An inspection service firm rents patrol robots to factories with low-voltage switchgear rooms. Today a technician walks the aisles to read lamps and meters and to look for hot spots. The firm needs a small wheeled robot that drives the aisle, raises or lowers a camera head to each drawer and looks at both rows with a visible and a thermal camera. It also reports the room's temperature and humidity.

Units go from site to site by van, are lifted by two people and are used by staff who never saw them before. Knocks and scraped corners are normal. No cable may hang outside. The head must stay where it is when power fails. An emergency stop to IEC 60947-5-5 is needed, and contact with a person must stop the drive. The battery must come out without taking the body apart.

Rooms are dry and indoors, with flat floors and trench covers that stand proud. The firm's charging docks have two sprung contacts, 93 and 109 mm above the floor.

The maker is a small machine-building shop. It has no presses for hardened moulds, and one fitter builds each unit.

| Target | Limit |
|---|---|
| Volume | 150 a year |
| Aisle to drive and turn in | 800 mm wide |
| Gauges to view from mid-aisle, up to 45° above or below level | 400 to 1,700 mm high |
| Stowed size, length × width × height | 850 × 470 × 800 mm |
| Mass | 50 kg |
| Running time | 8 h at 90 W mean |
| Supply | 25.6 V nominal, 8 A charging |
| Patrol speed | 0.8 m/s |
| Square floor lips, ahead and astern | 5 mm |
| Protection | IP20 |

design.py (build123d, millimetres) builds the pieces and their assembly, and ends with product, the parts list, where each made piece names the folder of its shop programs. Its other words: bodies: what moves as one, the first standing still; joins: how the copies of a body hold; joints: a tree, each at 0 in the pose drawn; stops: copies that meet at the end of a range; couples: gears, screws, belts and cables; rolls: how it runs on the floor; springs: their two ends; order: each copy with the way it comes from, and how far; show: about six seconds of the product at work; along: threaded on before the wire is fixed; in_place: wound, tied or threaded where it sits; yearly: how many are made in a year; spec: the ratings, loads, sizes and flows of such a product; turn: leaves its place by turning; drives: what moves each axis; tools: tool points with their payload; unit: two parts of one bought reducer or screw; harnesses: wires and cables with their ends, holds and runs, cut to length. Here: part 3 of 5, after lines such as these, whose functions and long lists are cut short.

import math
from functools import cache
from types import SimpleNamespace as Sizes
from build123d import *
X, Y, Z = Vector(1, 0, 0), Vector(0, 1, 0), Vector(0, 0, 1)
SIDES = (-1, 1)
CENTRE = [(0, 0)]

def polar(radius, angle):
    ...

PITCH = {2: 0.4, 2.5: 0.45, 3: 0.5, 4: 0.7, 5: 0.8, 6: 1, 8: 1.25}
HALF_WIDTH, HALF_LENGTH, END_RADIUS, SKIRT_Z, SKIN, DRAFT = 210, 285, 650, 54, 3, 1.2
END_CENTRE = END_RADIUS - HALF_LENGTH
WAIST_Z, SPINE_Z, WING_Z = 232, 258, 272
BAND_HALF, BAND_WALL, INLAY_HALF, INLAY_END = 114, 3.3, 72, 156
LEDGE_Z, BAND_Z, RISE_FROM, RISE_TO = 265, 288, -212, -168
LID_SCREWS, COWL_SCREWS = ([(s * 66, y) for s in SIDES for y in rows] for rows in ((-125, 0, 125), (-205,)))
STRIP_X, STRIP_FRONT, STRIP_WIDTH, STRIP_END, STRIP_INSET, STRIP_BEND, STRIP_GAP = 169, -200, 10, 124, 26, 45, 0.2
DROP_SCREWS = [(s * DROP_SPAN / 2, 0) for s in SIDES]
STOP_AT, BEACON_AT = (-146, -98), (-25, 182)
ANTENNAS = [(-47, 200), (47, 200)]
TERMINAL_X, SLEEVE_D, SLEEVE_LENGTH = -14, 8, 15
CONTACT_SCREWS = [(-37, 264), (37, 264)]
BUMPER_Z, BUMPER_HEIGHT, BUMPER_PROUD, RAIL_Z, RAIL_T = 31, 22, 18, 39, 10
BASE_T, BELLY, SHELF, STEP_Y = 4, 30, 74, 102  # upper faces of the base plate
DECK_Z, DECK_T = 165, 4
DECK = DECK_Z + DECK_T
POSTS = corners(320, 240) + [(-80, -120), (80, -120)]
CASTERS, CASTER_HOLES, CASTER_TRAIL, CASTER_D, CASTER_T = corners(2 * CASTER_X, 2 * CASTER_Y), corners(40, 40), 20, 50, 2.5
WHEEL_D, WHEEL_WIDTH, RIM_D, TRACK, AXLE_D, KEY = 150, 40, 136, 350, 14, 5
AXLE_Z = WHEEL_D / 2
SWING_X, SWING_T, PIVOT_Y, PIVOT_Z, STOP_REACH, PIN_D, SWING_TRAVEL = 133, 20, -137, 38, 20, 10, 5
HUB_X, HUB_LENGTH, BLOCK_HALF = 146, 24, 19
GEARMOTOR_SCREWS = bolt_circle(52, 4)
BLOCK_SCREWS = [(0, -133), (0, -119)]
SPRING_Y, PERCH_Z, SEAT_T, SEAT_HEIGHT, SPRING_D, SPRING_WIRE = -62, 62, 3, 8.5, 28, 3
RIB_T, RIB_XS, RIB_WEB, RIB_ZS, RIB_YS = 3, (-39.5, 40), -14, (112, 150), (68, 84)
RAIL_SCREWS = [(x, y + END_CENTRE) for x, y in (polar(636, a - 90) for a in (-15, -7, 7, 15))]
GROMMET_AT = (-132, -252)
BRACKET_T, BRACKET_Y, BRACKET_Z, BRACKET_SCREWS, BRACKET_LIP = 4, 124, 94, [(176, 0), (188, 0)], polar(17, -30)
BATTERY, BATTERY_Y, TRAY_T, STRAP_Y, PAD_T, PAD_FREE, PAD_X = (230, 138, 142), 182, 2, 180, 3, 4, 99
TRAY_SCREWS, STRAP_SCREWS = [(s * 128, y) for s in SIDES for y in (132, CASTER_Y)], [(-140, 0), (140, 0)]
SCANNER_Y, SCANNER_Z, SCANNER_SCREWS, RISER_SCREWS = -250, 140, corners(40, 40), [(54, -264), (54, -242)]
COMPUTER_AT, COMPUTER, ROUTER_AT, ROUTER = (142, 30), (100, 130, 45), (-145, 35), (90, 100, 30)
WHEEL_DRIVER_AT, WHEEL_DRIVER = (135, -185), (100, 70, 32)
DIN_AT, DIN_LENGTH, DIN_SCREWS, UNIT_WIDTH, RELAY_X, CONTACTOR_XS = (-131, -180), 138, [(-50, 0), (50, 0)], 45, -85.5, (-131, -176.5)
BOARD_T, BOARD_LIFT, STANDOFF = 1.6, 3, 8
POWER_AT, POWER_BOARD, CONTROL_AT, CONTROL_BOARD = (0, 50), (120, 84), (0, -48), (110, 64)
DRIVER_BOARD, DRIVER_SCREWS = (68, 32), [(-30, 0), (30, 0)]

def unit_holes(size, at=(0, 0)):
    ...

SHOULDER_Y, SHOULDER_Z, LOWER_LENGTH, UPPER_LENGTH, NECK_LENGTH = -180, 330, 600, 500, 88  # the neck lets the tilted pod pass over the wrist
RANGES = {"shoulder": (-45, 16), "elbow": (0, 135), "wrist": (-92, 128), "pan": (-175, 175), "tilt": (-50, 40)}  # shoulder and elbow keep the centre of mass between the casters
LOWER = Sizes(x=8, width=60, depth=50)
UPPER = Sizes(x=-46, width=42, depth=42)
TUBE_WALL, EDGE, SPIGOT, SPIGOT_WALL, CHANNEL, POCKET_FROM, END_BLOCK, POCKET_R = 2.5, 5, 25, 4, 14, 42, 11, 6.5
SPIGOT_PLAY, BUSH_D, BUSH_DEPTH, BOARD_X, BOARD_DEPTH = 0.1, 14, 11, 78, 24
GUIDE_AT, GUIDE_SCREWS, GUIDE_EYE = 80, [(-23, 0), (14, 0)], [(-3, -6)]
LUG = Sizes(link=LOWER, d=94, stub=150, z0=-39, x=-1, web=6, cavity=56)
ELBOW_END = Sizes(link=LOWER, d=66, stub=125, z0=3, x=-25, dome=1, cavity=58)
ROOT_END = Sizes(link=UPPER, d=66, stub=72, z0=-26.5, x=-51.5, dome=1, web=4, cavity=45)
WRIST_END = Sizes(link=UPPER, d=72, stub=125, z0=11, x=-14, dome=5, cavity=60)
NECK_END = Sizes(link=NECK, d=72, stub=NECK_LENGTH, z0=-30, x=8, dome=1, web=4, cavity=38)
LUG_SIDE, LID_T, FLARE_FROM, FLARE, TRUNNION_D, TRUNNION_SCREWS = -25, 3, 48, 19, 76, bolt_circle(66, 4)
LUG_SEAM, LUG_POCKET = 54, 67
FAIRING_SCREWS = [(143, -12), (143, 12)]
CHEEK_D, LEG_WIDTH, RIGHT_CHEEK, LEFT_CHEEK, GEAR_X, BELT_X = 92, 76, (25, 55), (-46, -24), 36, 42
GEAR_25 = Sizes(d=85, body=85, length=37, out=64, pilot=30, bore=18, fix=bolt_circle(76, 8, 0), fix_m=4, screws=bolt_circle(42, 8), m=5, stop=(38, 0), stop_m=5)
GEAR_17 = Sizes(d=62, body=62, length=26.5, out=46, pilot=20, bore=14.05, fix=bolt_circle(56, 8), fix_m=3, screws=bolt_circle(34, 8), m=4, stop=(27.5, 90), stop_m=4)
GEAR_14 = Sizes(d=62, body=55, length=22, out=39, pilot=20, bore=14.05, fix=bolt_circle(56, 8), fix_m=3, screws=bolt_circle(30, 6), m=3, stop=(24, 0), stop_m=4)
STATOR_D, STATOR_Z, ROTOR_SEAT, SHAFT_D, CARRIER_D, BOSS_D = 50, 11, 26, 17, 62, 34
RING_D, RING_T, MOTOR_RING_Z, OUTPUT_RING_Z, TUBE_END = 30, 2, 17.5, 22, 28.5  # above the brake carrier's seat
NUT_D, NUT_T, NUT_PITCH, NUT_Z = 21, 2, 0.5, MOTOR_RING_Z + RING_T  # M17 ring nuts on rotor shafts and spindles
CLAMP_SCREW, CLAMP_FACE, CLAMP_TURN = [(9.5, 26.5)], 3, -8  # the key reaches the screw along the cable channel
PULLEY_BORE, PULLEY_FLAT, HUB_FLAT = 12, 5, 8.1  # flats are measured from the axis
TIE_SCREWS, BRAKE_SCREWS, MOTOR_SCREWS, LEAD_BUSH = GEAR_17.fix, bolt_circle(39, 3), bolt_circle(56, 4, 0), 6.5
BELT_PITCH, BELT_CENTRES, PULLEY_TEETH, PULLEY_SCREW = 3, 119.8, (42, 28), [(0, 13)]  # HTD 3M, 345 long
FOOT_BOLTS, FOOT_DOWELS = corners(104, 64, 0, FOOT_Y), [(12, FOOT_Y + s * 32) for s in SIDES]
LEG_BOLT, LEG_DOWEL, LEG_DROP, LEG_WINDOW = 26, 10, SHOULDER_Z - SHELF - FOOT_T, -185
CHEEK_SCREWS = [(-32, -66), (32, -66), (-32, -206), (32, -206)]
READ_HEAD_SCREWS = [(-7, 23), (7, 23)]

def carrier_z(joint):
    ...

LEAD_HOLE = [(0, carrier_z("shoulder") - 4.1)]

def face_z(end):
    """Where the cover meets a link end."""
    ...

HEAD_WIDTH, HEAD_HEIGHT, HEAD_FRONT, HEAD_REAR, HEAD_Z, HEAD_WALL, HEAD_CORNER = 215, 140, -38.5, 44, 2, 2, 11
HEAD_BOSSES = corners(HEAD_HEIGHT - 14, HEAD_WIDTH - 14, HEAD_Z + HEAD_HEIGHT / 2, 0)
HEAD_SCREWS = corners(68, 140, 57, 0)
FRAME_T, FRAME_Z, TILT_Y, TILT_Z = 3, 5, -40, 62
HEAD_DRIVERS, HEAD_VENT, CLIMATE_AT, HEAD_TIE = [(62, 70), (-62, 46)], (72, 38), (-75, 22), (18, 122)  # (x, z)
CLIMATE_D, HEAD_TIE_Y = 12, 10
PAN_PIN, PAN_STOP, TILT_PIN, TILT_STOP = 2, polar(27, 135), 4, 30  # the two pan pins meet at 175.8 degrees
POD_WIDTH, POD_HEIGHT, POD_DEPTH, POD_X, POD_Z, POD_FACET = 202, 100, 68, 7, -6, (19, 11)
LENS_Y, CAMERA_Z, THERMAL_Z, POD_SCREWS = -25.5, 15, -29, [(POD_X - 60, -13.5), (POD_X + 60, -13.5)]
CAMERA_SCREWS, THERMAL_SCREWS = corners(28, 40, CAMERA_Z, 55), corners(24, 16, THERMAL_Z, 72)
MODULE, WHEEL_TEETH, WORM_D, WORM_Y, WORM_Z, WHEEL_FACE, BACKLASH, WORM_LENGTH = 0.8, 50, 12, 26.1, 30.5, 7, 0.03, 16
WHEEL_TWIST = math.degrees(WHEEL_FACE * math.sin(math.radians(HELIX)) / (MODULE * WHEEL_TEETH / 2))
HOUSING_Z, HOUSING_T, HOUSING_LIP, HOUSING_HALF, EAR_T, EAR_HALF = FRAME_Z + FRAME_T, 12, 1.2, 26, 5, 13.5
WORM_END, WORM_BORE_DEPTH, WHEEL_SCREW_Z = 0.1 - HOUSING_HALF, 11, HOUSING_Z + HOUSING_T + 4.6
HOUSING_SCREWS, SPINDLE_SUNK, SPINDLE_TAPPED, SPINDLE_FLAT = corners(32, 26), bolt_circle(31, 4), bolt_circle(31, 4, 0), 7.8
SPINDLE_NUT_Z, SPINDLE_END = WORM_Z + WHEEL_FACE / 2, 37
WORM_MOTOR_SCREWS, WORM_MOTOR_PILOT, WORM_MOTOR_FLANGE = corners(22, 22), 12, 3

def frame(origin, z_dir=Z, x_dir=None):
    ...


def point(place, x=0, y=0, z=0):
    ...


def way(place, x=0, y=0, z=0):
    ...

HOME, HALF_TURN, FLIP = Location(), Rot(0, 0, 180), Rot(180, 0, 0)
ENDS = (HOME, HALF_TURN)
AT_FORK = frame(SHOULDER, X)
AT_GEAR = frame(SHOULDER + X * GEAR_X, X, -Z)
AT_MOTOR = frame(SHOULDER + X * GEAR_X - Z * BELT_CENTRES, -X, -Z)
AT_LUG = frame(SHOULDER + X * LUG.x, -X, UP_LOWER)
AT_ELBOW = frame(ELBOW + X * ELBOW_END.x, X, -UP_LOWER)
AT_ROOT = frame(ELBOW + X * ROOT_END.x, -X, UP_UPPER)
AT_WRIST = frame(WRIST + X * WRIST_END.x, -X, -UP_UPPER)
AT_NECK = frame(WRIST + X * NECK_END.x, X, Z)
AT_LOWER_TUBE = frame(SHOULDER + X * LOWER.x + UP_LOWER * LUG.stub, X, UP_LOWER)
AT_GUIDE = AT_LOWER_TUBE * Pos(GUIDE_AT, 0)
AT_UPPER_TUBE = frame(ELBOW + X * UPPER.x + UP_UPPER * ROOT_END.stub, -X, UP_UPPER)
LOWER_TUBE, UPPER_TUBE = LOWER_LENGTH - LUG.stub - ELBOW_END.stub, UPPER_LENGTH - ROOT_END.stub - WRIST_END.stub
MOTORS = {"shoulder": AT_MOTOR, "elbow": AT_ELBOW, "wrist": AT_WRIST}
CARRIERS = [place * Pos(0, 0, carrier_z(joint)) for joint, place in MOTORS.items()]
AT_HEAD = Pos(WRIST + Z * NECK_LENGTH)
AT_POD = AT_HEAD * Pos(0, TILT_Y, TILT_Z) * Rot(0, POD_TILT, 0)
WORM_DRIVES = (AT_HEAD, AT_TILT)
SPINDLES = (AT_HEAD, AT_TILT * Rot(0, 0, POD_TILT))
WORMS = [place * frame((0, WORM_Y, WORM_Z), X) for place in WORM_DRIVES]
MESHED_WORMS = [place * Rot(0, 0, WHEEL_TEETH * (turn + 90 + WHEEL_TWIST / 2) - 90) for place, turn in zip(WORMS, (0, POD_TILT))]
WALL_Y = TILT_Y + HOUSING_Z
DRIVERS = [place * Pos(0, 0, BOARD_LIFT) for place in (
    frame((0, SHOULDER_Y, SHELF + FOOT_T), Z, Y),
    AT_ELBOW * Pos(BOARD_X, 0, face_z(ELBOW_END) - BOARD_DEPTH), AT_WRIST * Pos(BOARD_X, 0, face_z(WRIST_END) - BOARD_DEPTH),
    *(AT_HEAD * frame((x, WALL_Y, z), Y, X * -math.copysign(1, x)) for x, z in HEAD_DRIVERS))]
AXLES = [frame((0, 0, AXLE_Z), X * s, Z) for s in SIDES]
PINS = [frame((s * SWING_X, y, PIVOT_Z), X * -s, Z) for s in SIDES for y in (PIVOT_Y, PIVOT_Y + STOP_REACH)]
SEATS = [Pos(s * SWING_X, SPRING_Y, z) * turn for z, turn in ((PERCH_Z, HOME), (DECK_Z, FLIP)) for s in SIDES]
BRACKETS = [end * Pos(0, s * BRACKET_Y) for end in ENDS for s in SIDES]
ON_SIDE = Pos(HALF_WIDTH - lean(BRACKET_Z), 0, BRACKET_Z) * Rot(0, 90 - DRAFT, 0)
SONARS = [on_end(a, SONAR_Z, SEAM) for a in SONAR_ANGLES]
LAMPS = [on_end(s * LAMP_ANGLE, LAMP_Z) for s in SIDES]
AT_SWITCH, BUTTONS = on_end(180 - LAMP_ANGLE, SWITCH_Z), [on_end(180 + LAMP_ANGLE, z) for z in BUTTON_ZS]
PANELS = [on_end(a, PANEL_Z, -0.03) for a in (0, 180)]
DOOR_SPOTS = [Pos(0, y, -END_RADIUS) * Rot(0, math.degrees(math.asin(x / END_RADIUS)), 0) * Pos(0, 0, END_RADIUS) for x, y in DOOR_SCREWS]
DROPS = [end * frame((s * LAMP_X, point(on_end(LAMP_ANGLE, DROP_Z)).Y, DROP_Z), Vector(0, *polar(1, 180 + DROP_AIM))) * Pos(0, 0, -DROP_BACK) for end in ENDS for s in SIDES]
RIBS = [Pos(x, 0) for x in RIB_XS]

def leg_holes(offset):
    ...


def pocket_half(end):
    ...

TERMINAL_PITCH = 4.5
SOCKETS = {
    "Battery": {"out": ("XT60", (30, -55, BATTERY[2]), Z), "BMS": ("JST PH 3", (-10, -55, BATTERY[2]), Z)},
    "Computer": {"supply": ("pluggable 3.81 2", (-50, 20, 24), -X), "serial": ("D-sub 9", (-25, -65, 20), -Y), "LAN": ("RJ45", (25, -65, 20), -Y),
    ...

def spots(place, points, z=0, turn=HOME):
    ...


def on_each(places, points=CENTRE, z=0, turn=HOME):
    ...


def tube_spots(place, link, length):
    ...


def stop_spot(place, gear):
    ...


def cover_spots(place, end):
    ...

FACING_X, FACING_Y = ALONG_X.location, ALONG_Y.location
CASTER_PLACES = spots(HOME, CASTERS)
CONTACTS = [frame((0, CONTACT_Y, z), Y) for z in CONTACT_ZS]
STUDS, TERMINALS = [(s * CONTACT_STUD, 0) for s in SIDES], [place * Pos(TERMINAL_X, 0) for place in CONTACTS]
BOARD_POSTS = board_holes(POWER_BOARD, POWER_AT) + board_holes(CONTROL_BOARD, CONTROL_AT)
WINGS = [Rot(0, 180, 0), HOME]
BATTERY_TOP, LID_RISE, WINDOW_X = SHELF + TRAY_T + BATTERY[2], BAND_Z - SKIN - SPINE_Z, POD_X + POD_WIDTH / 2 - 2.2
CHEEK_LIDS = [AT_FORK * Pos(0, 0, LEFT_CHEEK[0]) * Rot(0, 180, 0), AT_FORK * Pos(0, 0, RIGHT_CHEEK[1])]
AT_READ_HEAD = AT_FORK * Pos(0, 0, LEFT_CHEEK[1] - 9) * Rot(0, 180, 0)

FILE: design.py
AT_CLIMATE = AT_HEAD * frame((CLIMATE_AT[0], HEAD_REAR, CLIMATE_AT[1]), Y)
PULLEYS = [AT_GEAR, AT_GEAR * Pos(BELT_CENTRES, 0) * HALF_TURN]
SPIGOTS = {"Shoulder lug-1": (AT_LUG, LUG), "Elbow housing-1": (AT_ELBOW, ELBOW_END), "Upper link root-1": (AT_ROOT, ROOT_END), "Wrist housing-1": (AT_WRIST, WRIST_END)}
CABLE_BUSHES = [place * frame((end.stub, 0, face_z(end) - BUSH_DEPTH), X) for place, end in SPIGOTS.values()]
INPUT_BEARINGS = [AT_GEAR * Pos(0, 0, 1), AT_GEAR * Pos(0, 0, 3 - GEAR_25.length) * FLIP]
SPINDLE_BEARINGS = [place * seat_ for place in WORM_DRIVES for seat_ in (Pos(0, 0, HOUSING_Z + 5) * FLIP, Pos(0, 0, HOUSING_Z + HOUSING_T - 5))]
WORM_BEARINGS = on_each(WORMS, z=-HOUSING_HALF)
OUTPUT_RINGS = on_each(CARRIERS[1:], turn=Rot(0, 0, CLAMP_TURN))
MOUTHS = {"Elbow cable tube-1": (AT_ROOT * Pos(0, 0, 3.5), CARRIERS[1] * Pos(0, 0, TUBE_END)), "Wrist cable tube-1": (AT_NECK * Pos(0, 0, 3.5), CARRIERS[2] * Pos(0, 0, TUBE_END)),
          **{f"Spindle-{n}": (place * Pos(0, 0, -2) * FLIP, place * Pos(0, 0, SPINDLE_END)) for n, place in enumerate(SPINDLES, 1)}}


def tie_mounts(carrier, place, out, **spots_):
    """Adhesive mounts for cable ties on one face: where each stands, and the way its bundle runs."""
    return {name: (f"{carrier}-1", place * frame(at, out, along)) for name, (at, along) in spots_.items()}


def level_mounts(carrier, z, out, **spots_):
    return tie_mounts(carrier, HOME, out, **{name: ((x, y, z), Vector(polar(1, angle))) for name, (x, y, angle) in spots_.items()})


def link_mounts(name, carrier, place, end):
    """All under the screwed cover: one in the channel beside the joint, and two beside the board where there is one."""
    if hasattr(end, "web"):
        return tie_mounts(carrier, place, Z, **{name: ((LUG_SEAM + 7 if end is LUG else end.cavity / 2 + 12, 0, end.web), X)})
    return (tie_mounts(carrier, place, -Y, **{name: ((36.5, CHANNEL / 2, face_z(end) - 5), X)})
            | tie_mounts(carrier, place, Y, **{f"{name}_{use}": ((x, -pocket_half(end), face_z(end) - 5), X) for use, x in (("board", BOARD_X), ("coax", BOARD_X + 20))}))


CHEEK_FLOOR = LEFT_CHEEK[1] - 9

MOUNTS = {
    **level_mounts("Base plate", SHELF, Z, charge1=(-130, 253, 30), charge2=(-160, 166, 90), rear1=(160, 168, 90), front1=(-92, -252, 0)),
    **level_mounts("Deck", DECK, Z, charge3=(-133, 116, 130), charge4=(-80, 101, 0), supply1=(-76, 0, 90), supply2=(-80, -100, 90), safety=(-64, -98, 60),
                   loop1=(-90, -15, 90), loop2=(-135, -108, 70), wheels1=(83, -30, 90), wheels2=(100, -110, 90), can=(125, -110, 90), stop=(-108, -112, 110),
                   mast1=(-65, -35, 90), mast2=(-35, -99, 0), shoulder1=(62, -35, 90), shoulder2=(50, -101, 30), lan1=(62, -88, 0), lan2=(-45, -88, 0), scan_lan2=(-120, -96, 95),
                   cameras1=(72, -55, 90), cameras2=(16, -99, 15), speed1=(71, -112, 0), speed2=(-71, -112, 0)),
    **level_mounts("Deck", DECK_Z, -Z, rear2=(95, 85, 20), rear3=(-32, 42, 50), rear4=(-70, -90, 90),
                   motor1=(30, -86, 170), encoder1=(44, -72, 160), encoder2=(92, -62, 140), motor2=(104, -50, 125)),
    **level_mounts("Shell", SPINE_Z - SKIN, -Z, left1=(-95, -195, 90), left2=(-85, -100, 90), left3=(-76, 64, 90), left4=(-104, 200, 100),
                   right1=(95, -195, 90), right2=(85, -100, 90), right3=(76, 48, 90), right4=(95, 185, 80), right5=(56, 182, 20), switch2=(104, 125, 30),
                   aerial1=(-80, 150, 90), aerial2=(0, 218, 0), aerial3=(-98, 160, 90)),
    **tie_mounts("Shell", ON_SIDE, -Z, switch1=((-84, 176, -SKIN), X + Y)),
    **tie_mounts("Shell", HALF_TURN * ON_SIDE, -Z, buttons=((-80, -190, -SKIN), X)),
    **tie_mounts("Safety relay", Pos(RELAY_X - UNIT_WIDTH / 2, DIN_AT[1]), -X, scan_lan1=((0, -10, 150), Y)),
    **tie_mounts("Left cheek", Pos(LEFT_CHEEK[1], SHOULDER_Y), X, mast3=((0, 30, 148), Y)),
    **tie_mounts("Left cheek", Pos(CHEEK_FLOOR, SHOULDER_Y), -X, mast4=((0, 2, 185), Z), mast5=((0, 0, 275), Z), angle1=((0, -16, 270), Z), angle2=((0, -14, 185), Z)),
    **link_mounts("lug", "Shoulder lug", AT_LUG, LUG), **link_mounts("elbow", "Elbow housing", AT_ELBOW, ELBOW_END), **link_mounts("root", "Upper link root", AT_ROOT, ROOT_END),
    **link_mounts("wrist", "Wrist housing", AT_WRIST, WRIST_END), **link_mounts("neck", "Neck", AT_NECK, NECK_END),
    **tie_mounts("Head front", AT_HEAD * Pos(HEAD_TIE[0], HEAD_TIE_Y, HEAD_TIE[1]), Y, pan=((8, 0, 0), X + Z * 2), tilt=((-8, 0, 0), Z * 2 - X)),
    **tie_mounts("Head frame", AT_HEAD, Y, head=((0, WALL_Y, 37), X)),
    **tie_mounts("Pod frame", AT_POD, -Y, pod=((-36, -FRAME_T, 0), X)),
}

PLACES = {
    "Base plate": [HOME],
    "Caster plate": CASTER_PLACES,
    "Caster fork": CASTER_PLACES,
    "Caster wheel": on_each(CASTER_PLACES, [(0, CASTER_TRAIL)], CASTER_D / 2, FACING_X),
    "Caster stud": on_each(CASTER_PLACES, CASTER_HOLES, SHELF, FLIP),
    "Caster nut": on_each(CASTER_PLACES, CASTER_HOLES, SHELF - BASE_T - CASTER_T, FLIP),
    "Bumper rail": ENDS,
    "Bumper": ENDS,
    "Rail spacer": on_each(ENDS, RAIL_SCREWS),
    "Rail screw": on_each(ENDS, RAIL_SCREWS, RAIL_Z, FLIP),
    "Drop sensor": DROPS,
    "Drop sensor screw": on_each(DROPS, DROP_SCREWS, -3, FLIP),
    "Left sensor holder": DROPS[::2],
    "Right sensor holder": DROPS[1::2],
    "Holder insert": on_each(DROPS, DROP_SCREWS, 0, FLIP),
    "Grommet": on_each(ENDS, [GROMMET_AT], SHELF),
    "Shell bracket": BRACKETS,
    "Bracket screw": on_each(BRACKETS, BRACKET_SCREWS, SHELF - BASE_T, FLIP),
    "Pivot block": [Pos(s * SWING_X, 0) for s in SIDES],
    "Pivot block screw": on_each([Pos(s * SWING_X, 0) for s in SIDES], BLOCK_SCREWS, SHELF),
    "Swing arm": [frame((s * SWING_X, 0, AXLE_Z), X) for s in SIDES],
    "Pivot bush": PINS[::2],
    "Pivot pin": PINS,
    "Pin clip": on_each(PINS, z=BLOCK_HALF + 0.25),
    "Wheel gearmotor": AXLES,
    "Wheel shaft": AXLES,
    "Gearmotor screw": on_each(AXLES, GEARMOTOR_SCREWS, SWING_X + SWING_T / 2),
    "Wheel key": AXLES,
    "Wheel hub": on_each(AXLES, z=HUB_X),
    "Tyre": on_each(AXLES, z=TRACK / 2),
    "Wheel washer": on_each(AXLES, z=HUB_X + HUB_LENGTH),
    "Wheel screw": on_each(AXLES, z=HUB_X + HUB_LENGTH + 2),
    "Spring seat": SEATS,
    "Seat screw": on_each(SEATS, z=SEAT_HEIGHT),
    "Wheel spring": on_each(SEATS[:2], z=SEAT_T),
    "Frame rib": RIBS,
    "Rib foot screw": on_each(RIBS, [(0, y) for y in RIB_YS], BELLY + RIB_T),
    "Rib screw": on_each([rib * FACING_Y for rib in RIBS], [(z, 0) for z in RIB_ZS], SHOULDER_Y + LEG_WIDTH / 2 + RIB_T),
    "Deck post": spots(HOME, POSTS, SHELF),
    "Post screw": spots(HOME, POSTS, SHELF - BASE_T, FLIP),
    "Deck": [HOME],
    "Deck screw": spots(HOME, POSTS, DECK),
    "Battery tray": [HOME],
    "Tray screw": spots(HOME, TRAY_SCREWS, SHELF + TRAY_T),
    "Battery": [Pos(0, BATTERY_Y, SHELF + TRAY_T)],
    "Battery pad": [Pos(s * PAD_X, STRAP_Y, BATTERY_TOP) for s in SIDES],
    "Battery strap": [Pos(0, STRAP_Y)],
    "Strap screw": spots(Pos(0, STRAP_Y), STRAP_SCREWS, SHELF + TRAY_T),
    "Contact block": [HOME],
    "Contact block washer": spots(HOME, CONTACT_SCREWS, SHELF + 6),
    "Contact block screw": spots(HOME, CONTACT_SCREWS, SHELF + 7),
    "Charging contact": CONTACTS,
    "Contact screw": on_each(CONTACTS, STUDS, 3),
    "Contact nut": on_each(CONTACTS, STUDS, -10, FLIP),
    "Terminal screw": on_each(TERMINALS, z=3),
    "Terminal sleeve": TERMINALS,
    "Terminal washer": on_each(TERMINALS, z=-SLEEVE_LENGTH - 0.8, turn=FLIP),
    "Terminal nut": on_each(TERMINALS, z=-SLEEVE_LENGTH - 1.3, turn=FLIP),
    "Scanner riser": [HOME],
    "Riser screw": spots(HOME, RISER_SCREWS, SHELF + 3),
    "Laser scanner": [Pos(0, SCANNER_Y, SCANNER_Z)],
    "Scanner screw": spots(Pos(0, SCANNER_Y), SCANNER_SCREWS, SCANNER_Z - 3, FLIP),
    "DIN rail": [Pos(*DIN_AT, SHELF)],
    "DIN rail screw": spots(Pos(*DIN_AT), DIN_SCREWS, SHELF + 1),
    "Safety relay": [Pos(RELAY_X, DIN_AT[1], SHELF)],
    "Contactor": [Pos(x, DIN_AT[1], SHELF) for x in CONTACTOR_XS],
    "Wheel driver": [Pos(*WHEEL_DRIVER_AT, SHELF)],
    "Computer": [Pos(*COMPUTER_AT, DECK)],
    "Router": [Pos(*ROUTER_AT, DECK)],
    "Unit screw": spots(HOME, unit_holes(WHEEL_DRIVER, WHEEL_DRIVER_AT), SHELF + 4) + spots(HOME, unit_holes(COMPUTER, COMPUTER_AT) + unit_holes(ROUTER, ROUTER_AT), DECK + 4),
    "Standoff": spots(HOME, BOARD_POSTS, DECK),
    "Power board": [Pos(*POWER_AT, DECK + STANDOFF)],
    "Controller board": [Pos(*CONTROL_AT, DECK + STANDOFF)],
    "Board screw": spots(HOME, BOARD_POSTS, DECK + STANDOFF + BOARD_T),
    "Shell": [HOME],
    "Shell screw": [place * ON_SIDE for place in BRACKETS],
    "Top cover": [HOME],
    "Front panel": PANELS[:1],
    "Rear panel": PANELS[1:],
    "Door nut": [PANELS[1] * spot * Pos(0, 0, -SKIN - 0.12) * FLIP for spot in DOOR_SPOTS],
    "Door screw": [PANELS[1] * spot * Pos(0, 0, SKIN) for spot in DOOR_SPOTS],
    "Scanner window": PANELS[:1],
    "Cowl": [HOME],
    "Hatch lid": [HOME],
    "Lid spacer": spots(HOME, LID_SCREWS + COWL_SCREWS, SPINE_Z),
    "Lid spacer screw": spots(HOME, LID_SCREWS + COWL_SCREWS, SPINE_Z - SKIN, FLIP),
    "Hatch screw": spots(HOME, LID_SCREWS + COWL_SCREWS, BAND_Z),
    "Light strip": [Pos(0, 0, WING_Z - 1) * side for side in WINGS],
    "LED tape": [Pos(0, 0, WING_Z - SKIN - 0.75) * side for side in WINGS],
    "Marker lamp": LAMPS,
    "Ultrasonic sensor": SONARS,
    "Stop doubler": [Pos(*STOP_AT, WING_Z - SKIN)],
    "Stop switch": [Pos(*STOP_AT, WING_Z)],
    "Emergency stop button": [Pos(*STOP_AT, WING_Z)],
    "Stop switch nut": spots(HOME, [STOP_AT], WING_Z - 2 * SKIN, FLIP),
    "Beacon": [Pos(*BEACON_AT, BAND_Z)],
    "Beacon sounder": [Pos(*BEACON_AT, BAND_Z)],
    "Beacon nut": spots(HOME, [BEACON_AT], BAND_Z - BAND_WALL, FLIP),
    "Antenna": spots(HOME, ANTENNAS, BAND_Z),
    "Antenna nut": spots(HOME, ANTENNAS, BAND_Z - BAND_WALL, FLIP),
    "Main switch": [AT_SWITCH],
    "Main switch nut": spots(AT_SWITCH, CENTRE, -SKIN - 0.12, FLIP),
    "Push button": BUTTONS,
    "Push button nut": on_each(BUTTONS, CENTRE, -SKIN - 0.1, FLIP),
    "Pedestal foot": [HOME],
    "Foot bolt": spots(HOME, FOOT_BOLTS, SHELF - BASE_T, FLIP),
    "Foot dowel": spots(HOME, FOOT_DOWELS, SHELF + 11, FLIP),
    "Leg dowel": spots(HOME, leg_holes(LEG_DOWEL), SHELF + 3),
    "Leg screw": spots(HOME, leg_holes(LEG_BOLT), SHELF + 6.5, FLIP),
    "Right cheek": [AT_FORK],
    "Left cheek": [AT_FORK],
    "Cheek lid": CHEEK_LIDS,
    "Cheek lid screw": on_each(CHEEK_LIDS, CHEEK_SCREWS, LID_T),
    "Shoulder reducer": [AT_GEAR],
    "Shoulder flexspline": [AT_LUG * Pos(0, 0, -GEAR_25.length) * FLIP],
    "Shoulder wave generator": [AT_GEAR],
    "Shoulder reducer screw": spots(AT_FORK, GEAR_25.fix, BELT_X),
    "Shoulder input shaft": [AT_GEAR],
    "Input bearing inner": INPUT_BEARINGS,
    "Input bearing outer": INPUT_BEARINGS,
    "Large pulley": PULLEYS[:1],
    "Small pulley": PULLEYS[1:],
    "Pulley set screw": on_each([place * FACING_X for place in PULLEYS], PULLEY_SCREW, PULLEY_FLAT + 6),
    "Belt": [AT_GEAR],
    "Shoulder motor housing": [AT_MOTOR],
    "Shoulder stator": [AT_MOTOR],
    "Shoulder rotor": [AT_MOTOR],
    "Shoulder rotor shaft": [AT_MOTOR],
    "Shoulder tie screw": spots(CARRIERS[0], TIE_SCREWS, 4),
    "Motor lead bush": spots(AT_MOTOR * FACING_X, LEAD_HOLE, STATOR_D / 2 + 0.5),
    "Shoulder motor washer": spots(AT_MOTOR, MOTOR_SCREWS, GEAR_X - BELT_X, FLIP),
    "Shoulder motor screw": spots(AT_MOTOR, MOTOR_SCREWS, GEAR_X - BELT_X - 0.8, FLIP),
    "Front bearing inner": on_each(MOTORS.values(), z=1),
    "Front bearing outer": on_each(MOTORS.values(), z=1),
    "Rear bearing inner": on_each(CARRIERS, z=-1),
    "Rear bearing outer": on_each(CARRIERS, z=-1),
    "Wave washer": CARRIERS,
    "Brake carrier": CARRIERS,
    "Brake": CARRIERS,
    "Brake disc": CARRIERS,
    "Encoder head": CARRIERS,
    "Brake screw": on_each(CARRIERS, BRAKE_SCREWS, 21.5),
    "Motor encoder ring": CARRIERS,
    "Rotor nut": on_each(CARRIERS, z=NUT_Z),
    "Tube bush": on_each(CARRIERS[1:], z=NUT_Z + NUT_T),
    "Output encoder ring": OUTPUT_RINGS,
    "Ring clamp screw": on_each([place * FACING_X for place in OUTPUT_RINGS], CLAMP_SCREW, CLAMP_FACE),
    "Driver board": DRIVERS,
    "Driver spacer": on_each(DRIVERS, DRIVER_SCREWS),
    "Driver screw": on_each(DRIVERS, DRIVER_SCREWS, BOARD_T),
    "Shoulder stop screw": stop_spot(AT_GEAR, GEAR_25),
    "Elbow stop screw": stop_spot(AT_ELBOW, GEAR_17),
    "Wrist stop screw": stop_spot(AT_WRIST, GEAR_14),
    "Shoulder lug": [AT_LUG],
    "Shoulder output screw": spots(AT_LUG, GEAR_25.screws, LUG.web),
    "Trunnion": [AT_LUG],
    "Trunnion screw": spots(AT_LUG, TRUNNION_SCREWS, face_z(LUG) + LID_T),
    "Support bearing inner": [AT_LUG * Pos(0, 0, face_z(LUG) + 6)],
    "Support bearing outer": [AT_LUG * Pos(0, 0, face_z(LUG) + 6)],
    "Shoulder encoder ring": [AT_LUG * Pos(0, 0, face_z(LUG) + 14)],
    "Shoulder encoder head": [AT_READ_HEAD],
    "Read head screw": spots(AT_READ_HEAD, READ_HEAD_SCREWS, 4),
    "Lug ring": [AT_LUG],
    "Lug lid": [AT_LUG],
    "Lug lid screw": cover_spots(AT_LUG, LUG),
    "Lug fairing": [AT_LUG],
    "Fairing screw": spots(AT_LUG, FAIRING_SCREWS, LUG.z0, FLIP),
    "Lower link tube": [AT_LOWER_TUBE],
    "Lower tube screw": tube_spots(AT_LOWER_TUBE, LOWER, LOWER_TUBE),
    "Cable guide": [AT_GUIDE],
    "Guide insert": spots(AT_GUIDE * FACING_Y, GUIDE_SCREWS, LOWER.depth / 2 - TUBE_WALL),
    "Guide screw": spots(AT_GUIDE * FACING_Y, GUIDE_SCREWS, LOWER.depth / 2),
    "Elbow housing": [AT_ELBOW],
    "Elbow stator": [AT_ELBOW],
    "Elbow rotor": [AT_ELBOW],
    "Elbow rotor shaft": [AT_ELBOW],
    "Elbow reducer": [AT_ELBOW],
    "Elbow flexspline": [AT_ROOT * Pos(0, 0, -GEAR_17.length) * FLIP],
    "Elbow wave generator": [AT_ELBOW],
    "Elbow tie screw": spots(CARRIERS[1], TIE_SCREWS, 4),
    "Elbow cable tube": [AT_ELBOW],
    "Elbow cover": [AT_ELBOW],
    "Elbow cover screw": cover_spots(AT_ELBOW, ELBOW_END),
    "Upper link root": [AT_ROOT],
    "Elbow output screw": spots(AT_ROOT, GEAR_17.screws, ROOT_END.web),
    "Root cover": [AT_ROOT],
    "Root cover screw": cover_spots(AT_ROOT, ROOT_END),
    "Upper link tube": [AT_UPPER_TUBE],
    "Upper tube screw": tube_spots(AT_UPPER_TUBE, UPPER, UPPER_TUBE),
    "Wrist housing": [AT_WRIST],
    "Wrist stator": [AT_WRIST],
    "Wrist rotor": [AT_WRIST],
    "Wrist rotor shaft": [AT_WRIST],
    "Wrist reducer": [AT_WRIST],
    "Wrist flexspline": [AT_NECK * Pos(0, 0, -GEAR_14.length) * FLIP],
    "Wrist wave generator": [AT_WRIST],
    "Wrist tie screw": spots(CARRIERS[2], TIE_SCREWS, 4),
    "Wrist cable tube": [AT_WRIST],
    "Wrist cover": [AT_WRIST],
    "Wrist cover screw": cover_spots(AT_WRIST, WRIST_END),
    "Neck": [AT_NECK],
    "Wrist output screw": spots(AT_NECK, GEAR_14.screws, NECK_END.web),
    "Neck cover": [AT_NECK],
    "Neck cover screw": cover_spots(AT_NECK, NECK_END),
    "Neck stop pin": spots(AT_HEAD, [PAN_STOP], -5.5),
    "Spindle": SPINDLES,
    "Pan spindle screw": spots(AT_HEAD, SPINDLE_SUNK, 4),
    "Head frame": [AT_HEAD],
    "Head stop pin": spots(AT_HEAD * HALF_TURN, [PAN_STOP], 0.5),
    "Worm housing": WORM_DRIVES,
    "Worm housing screw": on_each(WORM_DRIVES, HOUSING_SCREWS, FRAME_Z, FLIP),
    "Spindle bearing inner": SPINDLE_BEARINGS,
    "Spindle bearing outer": SPINDLE_BEARINGS,
    "Bearing spacer": on_each(WORM_DRIVES, z=HOUSING_Z + 5),
    "Inner spacer": on_each(WORM_DRIVES, z=HOUSING_Z + 5),
    "Worm wheel": SPINDLES,
    "Wheel set screw": [place * frame((-SPINDLE_FLAT - 5, 0, WHEEL_SCREW_Z), -X) for place in SPINDLES],
    "Spindle nut": on_each(SPINDLES, z=SPINDLE_NUT_Z),
    "Worm gearmotor": WORMS,
    "Worm motor shaft": MESHED_WORMS,
    "Worm motor screw": on_each(WORMS, WORM_MOTOR_SCREWS, HOUSING_HALF + WORM_MOTOR_FLANGE),
    "Worm": MESHED_WORMS,
    "Worm set screw": [place * frame((6, 0, WORM_LENGTH / 2 + 8.5), X) for place in MESHED_WORMS],
    "Worm bearing inner": WORM_BEARINGS,
    "Worm bearing outer": WORM_BEARINGS,
    "Worm end washer": WORM_BEARINGS,
    "Worm end screw": on_each(WORM_BEARINGS, CENTRE, -1, FLIP),
    "Climate sensor": [AT_CLIMATE],
    "Climate sensor nut": spots(AT_CLIMATE, CENTRE, -HEAD_WALL, FLIP),
    "Head front": [AT_HEAD],
    "Head front screw": spots(AT_HEAD * FACING_Y, HEAD_SCREWS, HEAD_FRONT, FLIP),
    "Head insert": spots(AT_HEAD * FACING_Y, HEAD_BOSSES),
    "Head rear": [AT_HEAD],
    "Head rear screw": spots(AT_HEAD * FACING_Y, HEAD_BOSSES, 4),
    "Pod frame": [AT_POD],
    "Pod stop pin": spots(AT_POD * FACING_Y, [(TILT_STOP, 0)], -FRAME_T),
    "Pod frame screw": spots(AT_POD * FACING_Y, SPINDLE_TAPPED, -FRAME_T, FLIP),
    "Zoom camera": [AT_POD],
    "Thermal camera": [AT_POD],
    "Camera screw": spots(AT_POD * FACING_Y, CAMERA_SCREWS + THERMAL_SCREWS),
    "Pod cover": [AT_POD],
    "Pod cover screw": spots(AT_POD, POD_SCREWS, POD_Z + POD_HEIGHT / 2) + spots(AT_POD, POD_SCREWS, POD_Z - POD_HEIGHT / 2, FLIP),
    "Glass window": spots(AT_POD * FACING_X, [(LENS_Y, CAMERA_Z)], WINDOW_X),
    "Germanium window": spots(AT_POD * FACING_X, [(LENS_Y, THERMAL_Z)], WINDOW_X),
    "Cable bush": CABLE_BUSHES,
    "Mouth bush": [place for places in MOUTHS.values() for place in places],
    "Tie mount": [place for _, place in MOUNTS.values()],
}


def each(*names):
    return [f"{name}-{k + 1}" for name in names for k in range(len(PLACES[name]))]


def nth(number, *names):
    return [f"{name}-{number}" for name in names]


# ---- Finishes, bought units and their threads
BLUE, DEEP_BLUE, GRAPHITE = "#4f82c8 paint", "#446aa6 paint", "#33343a paint"
CASTER = "swivel caster 50 mm, polyurethane, plate 55 x 55, 40 kg"
WHEEL_MOTOR = "brushless gear motor 24 V 100 W, planetary 20:1, 5 N m at the output, with power-off brake and encoder"
STOP_UNIT = "emergency stop button 22 mm, two normally closed contacts"
BEACON_UNIT = "red LED beacon with sounder 12 V 1.5 W"
REDUCER_25, REDUCER_17, REDUCER_14 = (f"strain wave reducer size {size}, ratio {ratio}:1, with captive wave generator, crossed roller bearing and lip seal" for size, ratio in ((25, 120), (17, 100), (14, 100)))
MOTOR_150, MOTOR_80, MOTOR_30 = (f"frameless servo motor {watts} W frame, {torque} N m rated, slow 24 V winding" for watts, torque in ((150, 0.55), (80, 0.32), (30, 0.14)))
BRAKE_UNIT = "spring-applied brake 0.6 N m, 24 V 5 W"
RING_NUT = "slotted ring nut M17 x 0.5, 21 x 2, with locking patch"
WORM_MOTOR = "brushless gear motor 24 V 10 W, 0.06 N m at 600 rpm, with absolute multiturn encoder"


def tapped(m, points, z0, z1, place=HOME):
    return [{"male": False, "d": m, "pitch": PITCH[m], "from": point(place, x, y, z0), "to": point(place, x, y, z1)} for x, y in points]


def stud(d, pitch, z):
    return [{"male": True, "d": d, "pitch": pitch, "from": [0, 0, 0], "to": [0, 0, z]}]


def nut(d, pitch, z):
    return [{"male": False, "d": d, "pitch": pitch, "from": [0, 0, z], "to": [0, 0, 0]}]


def body_threads(gear):
    return tapped(gear.fix_m, gear.fix, 0, -9) + tapped(gear.stop_m, [polar(*gear.stop)], 1 - gear.length, 1 - gear.length + 2 * gear.stop_m)


def output_threads(gear):
    return tapped(gear.m, gear.screws, -gear.length, 8 - gear.length)


def driver_set(n):
    return [f"Driver board-{n}", *(f"Driver {part}-{k}" for part in ("spacer", "screw") for k in (2 * n - 1, 2 * n))]


# ---- Steps of assembly
def put(copies, direction=None, travel=None):
    step = {"put": [copies] if isinstance(copies, str) else list(copies)}
    return step if direction is None else {**step, "from": direction, "travel": travel or 300}


def fit(name, numbers=None, sense=1, travel=None):
    """Each copy comes along its own z axis; those that come the same way share a step."""
    ways = {}
    for k in numbers or range(1, len(PLACES[name]) + 1):
        ways.setdefault(tuple(round(v, 5) for v in way(PLACES[name][k - 1], z=sense)), []).append(f"{name}-{k}")
    return [put(copies, direction, travel) for direction, copies in ways.items()]


def group(name, *steps):
    return {"group": name, "steps": list(steps)}


def inside_shell(copies, places, off):
    """Each comes up through the shell's open bottom, and then onto the wall along its own z axis."""
    return [{"put": [copy], "path": [way(place, z=off), Z * -200]} for copy, place in zip(copies, places)]


def bearing(name, n, direction):
    return put(nth(n, f"{name} bearing inner", f"{name} bearing outer"), direction)


def driver_steps(n):
    return [*fit("Driver spacer", (2 * n - 1, 2 * n)), *fit("Driver board", [n]), *fit("Driver screw", (2 * n - 1, 2 * n))]


def motor_steps(n, joint):
    """Stator, shaft, bearings, carrier, brake and encoder go in from the cover's side."""
    out = way(CARRIERS[n - 1], z=1)
    return [bearing("Front", n, out), put(f"{joint} stator-1", out), put(f"{joint} rotor shaft-1", out), put(f"{joint} rotor-1", out), bearing("Rear", n, out),
            put(f"Wave washer-{n}", out), put(f"Brake carrier-{n}", out), put(nth(n, "Brake", "Brake disc"), out), put(f"Motor encoder ring-{n}", out),
            put(f"Rotor nut-{n}", out), put(f"Encoder head-{n}", out), *fit("Brake screw", range(3 * n - 2, 3 * n + 1))]


def reducer(joint):
    return nth(1, f"{joint} reducer", f"{joint} flexspline", f"{joint} wave generator")


def joint_group(n, joint):
    out = way(CARRIERS[n - 1], z=1)
    return group(joint.lower(), put(f"{joint} housing-1"), *motor_steps(n, joint), put(reducer(joint), -out), *fit(f"{joint} tie screw"), *fit(f"{joint} stop screw"),
                 put(f"Tube bush-{n - 1}", out), put(f"{joint} cable tube-1", -out), *fit("Mouth bush", (2 * n - 3, 2 * n - 2)), put(f"Output encoder ring-{n - 1}", out),
                 *fit("Ring clamp screw", [n - 1], travel=20), *driver_steps(n), *mount_steps(f"{joint} housing-1"))


def wheel_group(n, side):
    out = X * side
    return group(f"wheel drive {n}", put(f"Swing arm-{n}"), put(f"Pivot bush-{n}", X), put(nth(n, "Wheel gearmotor", "Wheel shaft"), -out),
                 *fit("Gearmotor screw", range(4 * n - 3, 4 * n + 1)), *fit("Spring seat", [n]), *fit("Seat screw", [n]), put(f"Pivot block-{n}", Z),
                 *fit("Pivot pin", (2 * n - 1, 2 * n), -1), put([f"Pin clip-{2 * n - 1}", f"Pin clip-{2 * n}"], -Z), put(f"Wheel key-{n}", Z),
                 put(f"Wheel hub-{n}", out), put(f"Tyre-{n}", out), put(f"Wheel washer-{n}", out), put(f"Wheel screw-{n}", out))


def worm_housing_group(n):
    up, out = way(WORM_DRIVES[n - 1], z=1), way(WORMS[n - 1], z=1)
    return group(f"worm housing {n}", put(f"Worm housing-{n}"), bearing("Spindle", 2 * n, -up), put(nth(n, "Bearing spacer", "Inner spacer"), -up), bearing("Spindle", 2 * n - 1, -up),
                 put(nth(n, "Worm gearmotor", "Worm motor shaft"), out), *fit("Worm motor screw", range(4 * n - 3, 4 * n + 1)),
                 put(f"Worm-{n}", -out), bearing("Worm", n, -out), put(f"Worm end washer-{n}", -out), *fit("Worm end screw", [n]), *fit("Worm set screw", [n]))


def worm_steps(n):
    """The greased wheel goes down its spindle into mesh, turning with its helix."""
    return [{**fit("Worm wheel", [n])[0], "lead": 360 * WHEEL_FACE / WHEEL_TWIST, "at": point(SPINDLES[n - 1])}, *fit("Spindle nut", [n]), *fit("Wheel set screw", [n])]


def hinge(name, on, moves, at, axis, limits=None):
    limits = limits or RANGES.get(name)
    return {"name": name, "type": "hinge", "on": on, "moves": moves, "at": at, "axis": axis, **({"range": limits} if limits else {})}


HANDS, WORM_AXES = ((1, "left"), (2, "right")), ((1, "pan"), (2, "tilt"))
PITCH_JOINTS = ((1, "Shoulder", "Shoulder motor housing-1", "Small pulley"), (2, "Elbow", "Elbow housing-1", "Elbow wave generator"), (3, "Wrist", "Wrist housing-1", "Wrist wave generator"))
MOTOR_STACK = ("Front bearing outer", "Rear bearing outer", "Wave washer", "Brake carrier", "Brake", "Encoder head")
SPINDLE_SET = ("Spindle", "Inner spacer", "Worm wheel", "Wheel set screw", "Spindle nut")
HOLDERS = [f"{side} sensor holder-{n}" for n in (1, 2) for side in ("Left", "Right")]


# ---- Wiring
MOUNT_COPIES = dict(zip(MOUNTS, each("Tie mount")))
MOUNT_JOINS = [[MOUNT_COPIES[name], carrier, "glue"] for name, (carrier, _) in MOUNTS.items()]
CAN = [("CAN_H", "AWG28 PTFE yellow", 0.05), ("CAN_L", "AWG28 PTFE green", 0.05)]
MAST_BUS = [("+24V", "AWG22 PTFE flex red", 2.2), ("GND", "AWG22 PTFE flex black", 2.2), *CAN, ("MAST_RELEASE", "AWG28 PTFE flex blue", 0.45)]
COLOURS, CAMERAS = ("red", "black", "yellow", "green", "white", "blue"), ("zoom", "thermal")


def mounts_on(*carriers):
    return [copy for copy, carrier, _ in MOUNT_JOINS if carrier in carriers]


def mount_steps(carrier):
    bush = fit("Cable bush", [list(SPIGOTS).index(carrier) + 1], travel=40) if carrier in SPIGOTS else []
    return bush + [put(MOUNT_COPIES[name], way(place, z=1), 4) for name, (on, place) in MOUNTS.items() if on == carrier]


def header(board, ref, n=1, **words):
    return {"board": f"{board} board-{n}", "ref": ref, "keyed": f"labelled {ref}", **words}


def lead(name, at, out, n=1, by="lead", **words):
    place = PLACES[name][n - 1] * frame(at, out)
    return {"on": f"{name}-{n}", "by": by, "at": point(place), "out": way(place, z=1), "row": way(place, x=1), **words}

def socket(name, port, n=1, **words):
    plug, at, out = SOCKETS[name][port]
    return lead(name, at, out, n, "ferrule", pitch=TERMINAL_PITCH) if plug in (2, 4) else lead(name, at, out, n, plug, keyed=f"labelled {port}", **words)


def signals(nets, size="AWG26", first=0):
    return [(net, f"{size} {colour}", 0.05) for net, colour in zip(nets.split(), COLOURS[first:])]


def pair(plus, minus, size, amps):
    return [(plus, f"{size} red", amps), (minus, f"{size} black", amps)]


def phases(size, amps):
    return [(net, f"{size} {colour}", amps) for net, colour in zip("UVW", ("brown", "black", "grey"))]


def wires(cores, a, b, pins_a=1, pins_b=1):
    """Cores from end a to end b, on the pins listed or counted on from the first."""
    pins = [range(p, p + len(cores)) if isinstance(p, int) else p for p in (pins_a, pins_b)]
    return [[net, f"{a}.{p}", f"{b}.{q}", size, amps] for (net, size, amps), p, q in zip(cores, *pins)]


def harness(name, after, ends, runs, wires_, bundle=3.2, cover=None, breakouts=None, cables=(), beside=0):
    """Harnesses that share a tie lie beside its middle."""
    holds = {stop: {"tie": MOUNT_COPIES[stop], "at": point(MOUNTS[stop][1], y=beside, z=3.1 + bundle / 2), "along": way(MOUNTS[stop][1], x=1)}
             for run in runs for stop in (run["via"] if isinstance(run, dict) else run) if isinstance(stop, str) and stop in MOUNTS}
    return {"name": name, "after": after, "ends": ends, "holds": holds | (breakouts or {}), "runs": [{"via": run, "cover": cover} if cover else run for run in runs],
            "wires": wires_, "cables": list(cables)}


def sleeved(*via):
    return {"via": list(via), "cover": "sleeve"}


def link(name, after, a, via, b, cores, pins=(1, 1), **words):
    return harness(name, after, {"a": a, "b": b}, [["a", *via, "b"]], wires(cores, "a", "b", *pins), **words)


def cable(name, after, a, via, b, kind, d, **words):
    return harness(name, after, {"a": a, "b": b}, [["a", *via, "b"]], [], d, cables=[{"kind": kind, "d": d, "from": "a", "to": "b", **words}])


ENCODER, I2C = signals("+3V3 GND SCK MISO CS_MOTOR CS_OUTPUT", "AWG30 PTFE"), signals("+3V3 GND SCL SDA", "AWG28 PTFE")
FRAME_DONE, SHELL_DONE, SHELL_ON, HEAD_DONE = "Contact block screw-1", "Main switch nut-1", "@shell", "Driver screw-8"


def mast_bus(name, after, a, runs, b, pins=(1, 2, 5)):
    """Fine-stranded wires, and CAN as a twisted pair. In the joints they lie loose, so that each twists by itself; they are tied with the joint at the middle of its range."""
    cores = [[net, str(pin), str(pin), size.split()[-1], amps] for pin, (net, size, amps) in enumerate(CAN, 3)]
    return harness(name, after, {"a": a, "b": b}, runs, wires([MAST_BUS[pin - 1] for pin in pins], "a", "b", pins, pins), beside=1.7,
                   cables=[{"kind": "2x0.08 torsion-rated PTFE twisted pair", "d": 1.4, "from": "a", "to": "b", "cores": cores}])


def coax_pair(name, after, first, last, runs, d):
    """One length of both cameras' coax."""
    ends = {f"{camera} {side}": end for side, both in (("in", first), ("out", last)) for camera, end in zip(CAMERAS, both)}
    return harness(name, after, ends, runs, [], 2 * d, cables=[{"kind": "torsion-rated micro coax", "d": d, "from": f"{camera} in", "to": f"{camera} out", "amps": 0.25} for camera in CAMERAS], beside=-1.7)


def couplings(part, below=None, **words):
    """The cameras' inline plug pairs, taped to the pocket's wall; the upper halves name the harness below them."""
    place = COUPLINGS[part]
    sense = -1 if below else 1
    return [{"on": f"{part.title()} housing-1", "by": "U.FL", "at": point(place, z=2.5 * s), "out": way(place, y=-sense), "exit": way(place, x=sense), "keyed": f"labelled {camera}", **words,
             **({"mates": f"{below}.{camera} out"} if below else {})} for camera, s in zip(CAMERAS, SIDES)]


def joint_leads(n, joint, amps, motor, brake, encoder):
    after = f"Driver screw-{2 * n}" if n > 1 else "Leg screw-1"
    return [link(f"{joint} motor", after, lead(f"{joint} stator", (23, 0, carrier_z(joint.lower()) - 3.2), X), motor, header("Driver", "J3", n, fitted_in_place=True), phases("AWG22 PTFE", amps)),
            link(f"{joint} brake", after, lead("Brake", (23, 0, 13), X, n), brake, header("Driver", "J4", n), pair("BRAKE_FEED", "BRAKE", "AWG26", 0.2)),
            link(f"{joint} encoder", after, lead("Encoder head", (23, 0, 20.8), X, n), encoder, header("Driver", "J5", n), ENCODER[:5 + (n > 1)])]


def worm_leads(n, axis, motor, encoder):
    back = HOUSING_HALF + 58
    return [link(f"{axis} motor", HEAD_DONE, lead("Worm gearmotor", (-5, 0, back), Z, n), motor, header("Driver", "J3", n + 3), phases("AWG26", 0.5)),
            link(f"{axis} encoder", HEAD_DONE, lead("Worm gearmotor", (3, 5, back), Z, n), encoder, header("Driver", "J5", n + 3), ENCODER[:5])]


def wheel_leads(n, side, motor, encoder):
    cores = [[net, str(k), str(k), colour, 0.05] for k, (net, colour) in enumerate(zip(("+5V", "GND", "A", "B"), COLOURS), 1)]
    out = Vector(polar(1, 45 * SIDES[n - 1]))  # up and toward the arm's pivot
    return [link(f"Wheel motor, {side}", FRAME_DONE, lead("Wheel gearmotor", out * 28.5 + Z * 45, out, n), motor, socket("Wheel driver", f"{side} motor"),
                 phases("AWG20 silicone", 4.2) + pair("+24V", "BRAKE", "AWG24 silicone", 0.3), bundle=4.8, cover="braid"),
            cable(f"Wheel encoder, {side}", FRAME_DONE, lead("Wheel gearmotor", out * 28.5 + Z * 36, out, n), encoder, socket("Wheel driver", f"{side} encoder"), "4x0.14 screened robot cable", 4.4, cores=cores)]


def edge_lead(n, name, *via):
    """From a safety edge, up through a grommet."""
    x = GROMMET_AT[0] + 8
    edge = lead("Bumper", (x, END_CENTRE - math.sqrt((END_RADIUS - 3) ** 2 - x ** 2), 51.2), Y, n)
    return link(f"Safety edge, {name}", FRAME_DONE, edge, [via[0], *(point(ENDS[n - 1], *GROMMET_AT, z) for z in (SHELF - 9, SHELF + 5)), *via[1:]],
                socket("Safety relay", f"{name} edge"), pair(f"EDGE{n}_OUT", f"EDGE{n}_BACK", "AWG24", 0.05))


def sonar(n):
    return lead("Ultrasonic sensor", (0, 0, -16), -Z, n)


def drop(n):
    return lead("Drop sensor", (0, 0, -9), -Z, n)


def ranger_wires(**ends):
    return [wire for k, (end, net) in enumerate(ends.items()) for wire in wires(signals(f"+5V GND {net}"), "board", end, 1 + 3 * k)]


def side_loom(n, side):
    s, first, second = SIDES[n - 1], f"{side}1", f"{side}2"
    ends = {"board": header("Controller", f"J{3 + n}"), "outer": sonar(3 * n - 2), "inner": sonar(n + 1), "drop": drop(n), "lamp": lead("Marker lamp", (0, 15, -SKIN - 9), -Z, n),
            "tape": lead("LED tape", (STRIP_X, STRIP_FRONT + 12, -0.75 * s), Z * -s, n)}
    runs = [["board", 115, second, 100, first], [first, 65, "outer"], [first, 70, "inner"], [first, 110, "drop"], [first, 135, [s * 130, -222, 205], "lamp"],
            [second, 145, [s * 130, -160, 243], "tape"]]
    return harness(f"Shell, {side}", SHELL_ON, ends, runs, ranger_wires(outer=f"SONAR{2 * n - 1}", inner=f"SONAR{2 * n}", drop=f"DROP{n}")
                   + wires(pair("+12V", "MARKER", "AWG26", 0.05), "board", "lamp", 10) + wires(pair("+12V", f"STRIP{n}", "AWG26", 0.17), "board", "tape", 12), 4.2)


def through(motor, output, top):
    """Along the axis of a hollow joint."""
    return point(motor, 14, 0, top), point(motor, z=top - 13), point(output), point(output, 14, 0, 11)


# Rails
#   BATTERY    25.6 V, 14 A at most, through the pack's 20 A fuse; charged at 8 A through an ideal diode and F1, whether the robot is on or off
#   VBAT       BATTERY through the main switch
#   VDRIVE     VBAT through F2 (15 A) and both contactors: wheel driver 8 A, and VMAST
#   VMAST      VDRIVE through F7 (6.3 A) and the safety relay's first output: shoulder 2 A (F3), mast 2.2 A (F4)
#   PRECHARGE  from between the contactors through R6 and the safety relay's second output, which closes for 1 s at each start and is open in every stop
#   STOPPED    VBAT through F8 (2 A) and the safety relay's normally closed contact: the two release buttons
#   +24V_PC    VBAT through F5 (3 A): computer, which feeds both cameras, 1.1 A
#   VLOGIC     VBAT through F6 (3 A): the three converters
#   +24V_SAFE  converter U3, 0.8 A: safety relay, scanner, contactor coils, reset      +12V U1, 2 A: router, lamps      +5V U2, 1 A: controller, rangers
# Loads
#   wheel motors, brakes, encoders             wheel driver, by "Wheel motor" and "Wheel encoder"; commands by "Wheel control"
#   shoulder motor, brake, two encoders        driver board 1, fed by "Shoulder bus"
#   elbow and wrist motors, brakes, encoders   driver boards 2 and 3, fed by "Lower link bus" and "Upper link bus"
#   pan and tilt motors, encoders, climate     driver boards 4 and 5, fed by "Neck bus" and "Head bus"
#   cameras                                    a coax each from the computer, with plug pairs under the elbow and wrist covers
#   rangers, lamps, beacon, buttons            controller board, by the "Shell" looms
# Stops
#   The stop button drops both contactors, and the brakes close; they pull in again only after the reset button, and only if both mirror contacts have closed.
#   A safety edge or the scanner's field takes the torque off the wheels and opens VMAST, so that the mast's brakes close.
#   The relay reads both wheel encoders, and selects the field by them: LONG, 1000 ahead, covers the mast's reach and a stop from 1 m/s;
#   SHORT, out to 370 from the axle, holds only at up to 0.15 m/s with VMAST off, so that the robot can turn in an aisle or leave a wall.
#   BACK_OFF only asks: the relay grants 0.15 m/s away from the field or edge that has tripped, and stops any other motion, as it does above 0.15 m/s astern.
#   The controller creeps unless the head stands over the chassis, reaches aft only while the rear rangers are free, and stops a joint whose two encoders or current show a contact.
#   While VMAST is off, one button lifts the mast's brakes and one the wheels' for as long as it is held; the motors feed R8, so that the mast sinks slowly.
# CAN ends in 120 ohms at the wheel driver and at driver board 5.
UP_CHEEK = (point(AT_FORK, 5, LEG_WINDOW + 6, -28), "mast4", 95, "mast5")
THROUGH_SHOULDER = (point(AT_FORK, 0, -14, -42), point(AT_LUG, z=32), point(AT_LUG, z=22), point(AT_LUG, 14, 0, 11), "lug")
UP_LOWER_TUBE, UP_UPPER_TUBE = (point(AT_LUG, 145, 0, 7), point(AT_GUIDE, 0, *GUIDE_EYE[0]), point(AT_ELBOW, 120, 0, 49)), (point(AT_ROOT, 66), point(AT_WRIST, 120, 0, 39))
THROUGH_ELBOW, THROUGH_WRIST = (*through(AT_ELBOW, AT_ROOT, 57), "root"), (*through(AT_WRIST, AT_NECK, 52), "neck")
THROUGH_PAN = (point(AT_HEAD, z=-12), point(AT_HEAD, z=36), point(AT_HEAD, 10, 10, 85))
COUPLINGS = {part: place * Pos(BOARD_X - 8, pocket_half(end) - 3.5, face_z(end) - 4) for part, place, end in (("elbow", AT_ELBOW, ELBOW_END), ("wrist", AT_WRIST, WRIST_END))}
HARNESSES = [
    link("Battery", FRAME_DONE, socket("Battery", "out"), [85], header("Power", "J1"), pair("BATTERY", "GND", "AWG12 silicone", 14), ((2, 1), (2, 1))),
    link("Battery data", FRAME_DONE, socket("Battery", "BMS"), [75], header("Power", "J11"), signals("CAN_H CAN_L GND"), cover="twisted"),
    link("Main switch", SHELL_ON, lead("Main switch", (0, 0, -20), -Z, by="spade 6.3", pitch=9, after=SHELL_DONE), [90, "switch1", 145, "switch2", 105], header("Power", "J10"),
         [(net, "AWG12 silicone red", 14) for net in ("VBAT", "BATTERY")], bundle=8),
    harness("Charging", FRAME_DONE, {"board": header("Power", "J2"), **{pole: {"on": f"Terminal screw-{k + 1}", "by": "ring M3", "at": point(TERMINALS[k], z=-SLEEVE_LENGTH), "out": -X, "row": -Y, "after": "Terminal sleeve-1"}
                                                                      for k, pole in enumerate(("minus", "plus"))}},
            [["minus", 115, "charge1"], ["plus", 120, "charge1"], ["charge1", 105, [-160, 220, 83], "charge2", 135, [-156, 145, 130], [-146, 134, 172], "charge3", 59, "charge4", 65, "board"]],
            [["CHARGE", "plus.1", "board.2", "AWG16 silicone red", 8], ["GND", "minus.1", "board.1", "AWG16 silicone black", 8]], 5),
    harness("Contactor loop", FRAME_DONE, {"board": header("Power", "J3"), "k1": socket("Contactor", "poles"), "k2": socket("Contactor", "poles", 2)},
            [["board", 70, "loop1", 115, [-98, -60, 177], "loop2"], ["loop2", 85, "k1"], ["loop2", 98, "k2"]],
            [[net, f"board.{k}", pole, "AWG14 silicone red", 12.2] for k, (net, pole) in enumerate((("FUSED", "k1.1"), ("BETWEEN", "k1.2"), ("BETWEEN", "k2.1"), ("VDRIVE", "k2.2")), 1)], 8.6),
    harness("Contactor control", FRAME_DONE, {**{port: socket("Safety relay", port) for port in ("coils", "feedback")}, "k1": socket("Contactor", "control"), "k2": socket("Contactor", "control", 2)},
            [["coils", 50, "fork"], ["feedback", 44, "fork"], ["fork", 55, "k1"], ["fork", 70, "k2"]],
            wires(pair("COIL1", "GND", "AWG22", 0.13), "coils", "k1") + wires(pair("COIL2", "GND", "AWG22", 0.13), "coils", "k2", 3)
            + [[net, a, b, "AWG22 yellow", 0.05] for net, a, b in (("MIRROR_OUT", "feedback.1", "k1.3"), ("MIRROR", "k1.4", "k2.3"), ("MIRROR_BACK", "k2.4", "feedback.2"))],
            breakouts={"fork": {"at": [-135.5, -216, 176], "along": [-1, 0.3, -1.5]}}),
    harness("Supply", FRAME_DONE, {"board": header("Power", "J7"), "rail": header("Power", "J12"), "router": socket("Router", "supply"), "relay": socket("Safety relay", "supply"),
                                   "contacts": socket("Safety relay", "contacts")},
            [["board", 43, "router"], ["board", 90, [-70, 40, 200], "supply1", 101, "supply2"], ["rail", 95, "supply1"], ["supply2", 65, "relay"], ["supply2", 55, "contacts"]],
            wires(pair("+24V_SAFE", "GND", "AWG22", 0.6), "board", "relay") + wires(pair("+12V", "GND", "AWG22", 0.35), "board", "router", 3)
            + wires([(net, "AWG22 orange", 1.3) for net in ("VHOLD", "STOPPED")], "board", "relay", 5, 3)
            + wires([(net, "AWG20 red", amps) for net, amps in (("VMAST", 0.55), ("PRECHARGE", 0.55), ("VMAST", 4.2), ("MAST_FUSED", 4.2))], "rail", "contacts"), 5.6),
    harness("Scanner", FRAME_DONE, {"lead": lead("Laser scanner", (-25, 14, 24), -X), **{port: socket("Safety relay", port) for port in ("scanner", "field")}},
            [["lead", 30, "fork"], ["fork", 45, "scanner"], ["fork", 40, "field"]],
            wires(pair("+24V_SAFE", "GND", "AWG24", 0.15) + signals("FIELD1 FIELD2", "AWG24", 2), "lead", "scanner") + wires(signals("LONG SHORT", "AWG24", 4), "lead", "field", 5),
            breakouts={"fork": {"at": [-52, -236, 174], "along": [-1, 0, 0.8]}}),
    cable("Wheel speed", FRAME_DONE, socket("Wheel driver", "speed"), [150, "speed1", 142, "speed2", 130], socket("Safety relay", "speed"), "Cat6", 3.8),
    link("Stop button", FRAME_DONE, socket("Stop switch", "contacts"), [110, [-135, -70, 207], "stop", 55], socket("Safety relay", "stop"), signals("S11 S12 S21 S22", "AWG24"), bundle=3.5),
    harness("Safety link", FRAME_DONE, {"board": header("Controller", "J7"), **{port: socket("Safety relay", port) for port in ("link", "STO")}},
            [["board", 50, "safety"], ["safety", 60, "link"], ["safety", 55, "STO"]],
            wires(signals("RESET BACK_OFF HIT_FRONT HIT_REAR", "AWG24"), "board", "link") + wires(signals("STO1 STO2", "AWG24"), "board", "STO", 5), 4),
    link("Wheel supply", FRAME_DONE, header("Power", "J4"), [95, [80, 10, 180], "wheels1", 85, "wheels2", 95], socket("Wheel driver", "supply"), pair("VDRIVE", "GND", "AWG16 silicone", 8), ((2, 1), (2, 1)), bundle=5),
    link("Wheel control", FRAME_DONE, header("Controller", "J2"), [110, [100, -92, 187], "can", 100], socket("Wheel driver", "control"),
         signals("CAN_H CAN_L GND STO1 STO2") + [("RELEASE", "AWG26 blue", 0.6)], bundle=3.2, cover="twisted"),
    *wheel_leads(1, "left", [145, "motor1", 130, [86, -104, 116]], [140, "encoder1", 135, [100, -102, 120]]),
    *wheel_leads(2, "right", [120, "motor2", 125], [118, "encoder2", 120]),
    link("Computer supply", FRAME_DONE, header("Power", "J8"), [35], socket("Computer", "supply"), pair("+24V_PC", "GND", "AWG20", 1.1)),
    link("Board link", FRAME_DONE, header("Power", "J9"), [50], header("Controller", "J1"),
         pair("+12V", "GND", "AWG24", 0.6) + pair("+5V", "GND", "AWG24", 0.4) + CAN + signals("SENSE_BATTERY SENSE_DRIVE")
         + [("+24V_SAFE", "AWG24 orange", 0.05), ("STOPPED", "AWG24 white", 1.3), ("MAST_RELEASE", "AWG24 blue", 0.7)]),
    link("Serial line", FRAME_DONE, header("Controller", "J3"), [115, [88, -78, 205]], socket("Computer", "serial"), signals("RS232_TX RS232_RX GND"), (1, (2, 3, 5)), cover="twisted"),
    cable("Computer LAN", FRAME_DONE, socket("Computer", "LAN"), [135, [120, -92, 197], "lan1", 115, "lan2", 145, [-110, -82, 195]], socket("Router", "computer"), "Cat6", 3.8),
    cable("Scanner LAN", FRAME_DONE, lead("Laser scanner", (-25, 4, 12), -X), [130, [-100, -242, 151], "scan_lan1", 105, [-115, -140, 172], "scan_lan2", 72], socket("Router", "scanner"), "Cat6", 3.8),
    edge_lead(1, "front", 100, "front1", 135, [-86, -254, 140], [-90, -240, 172]),
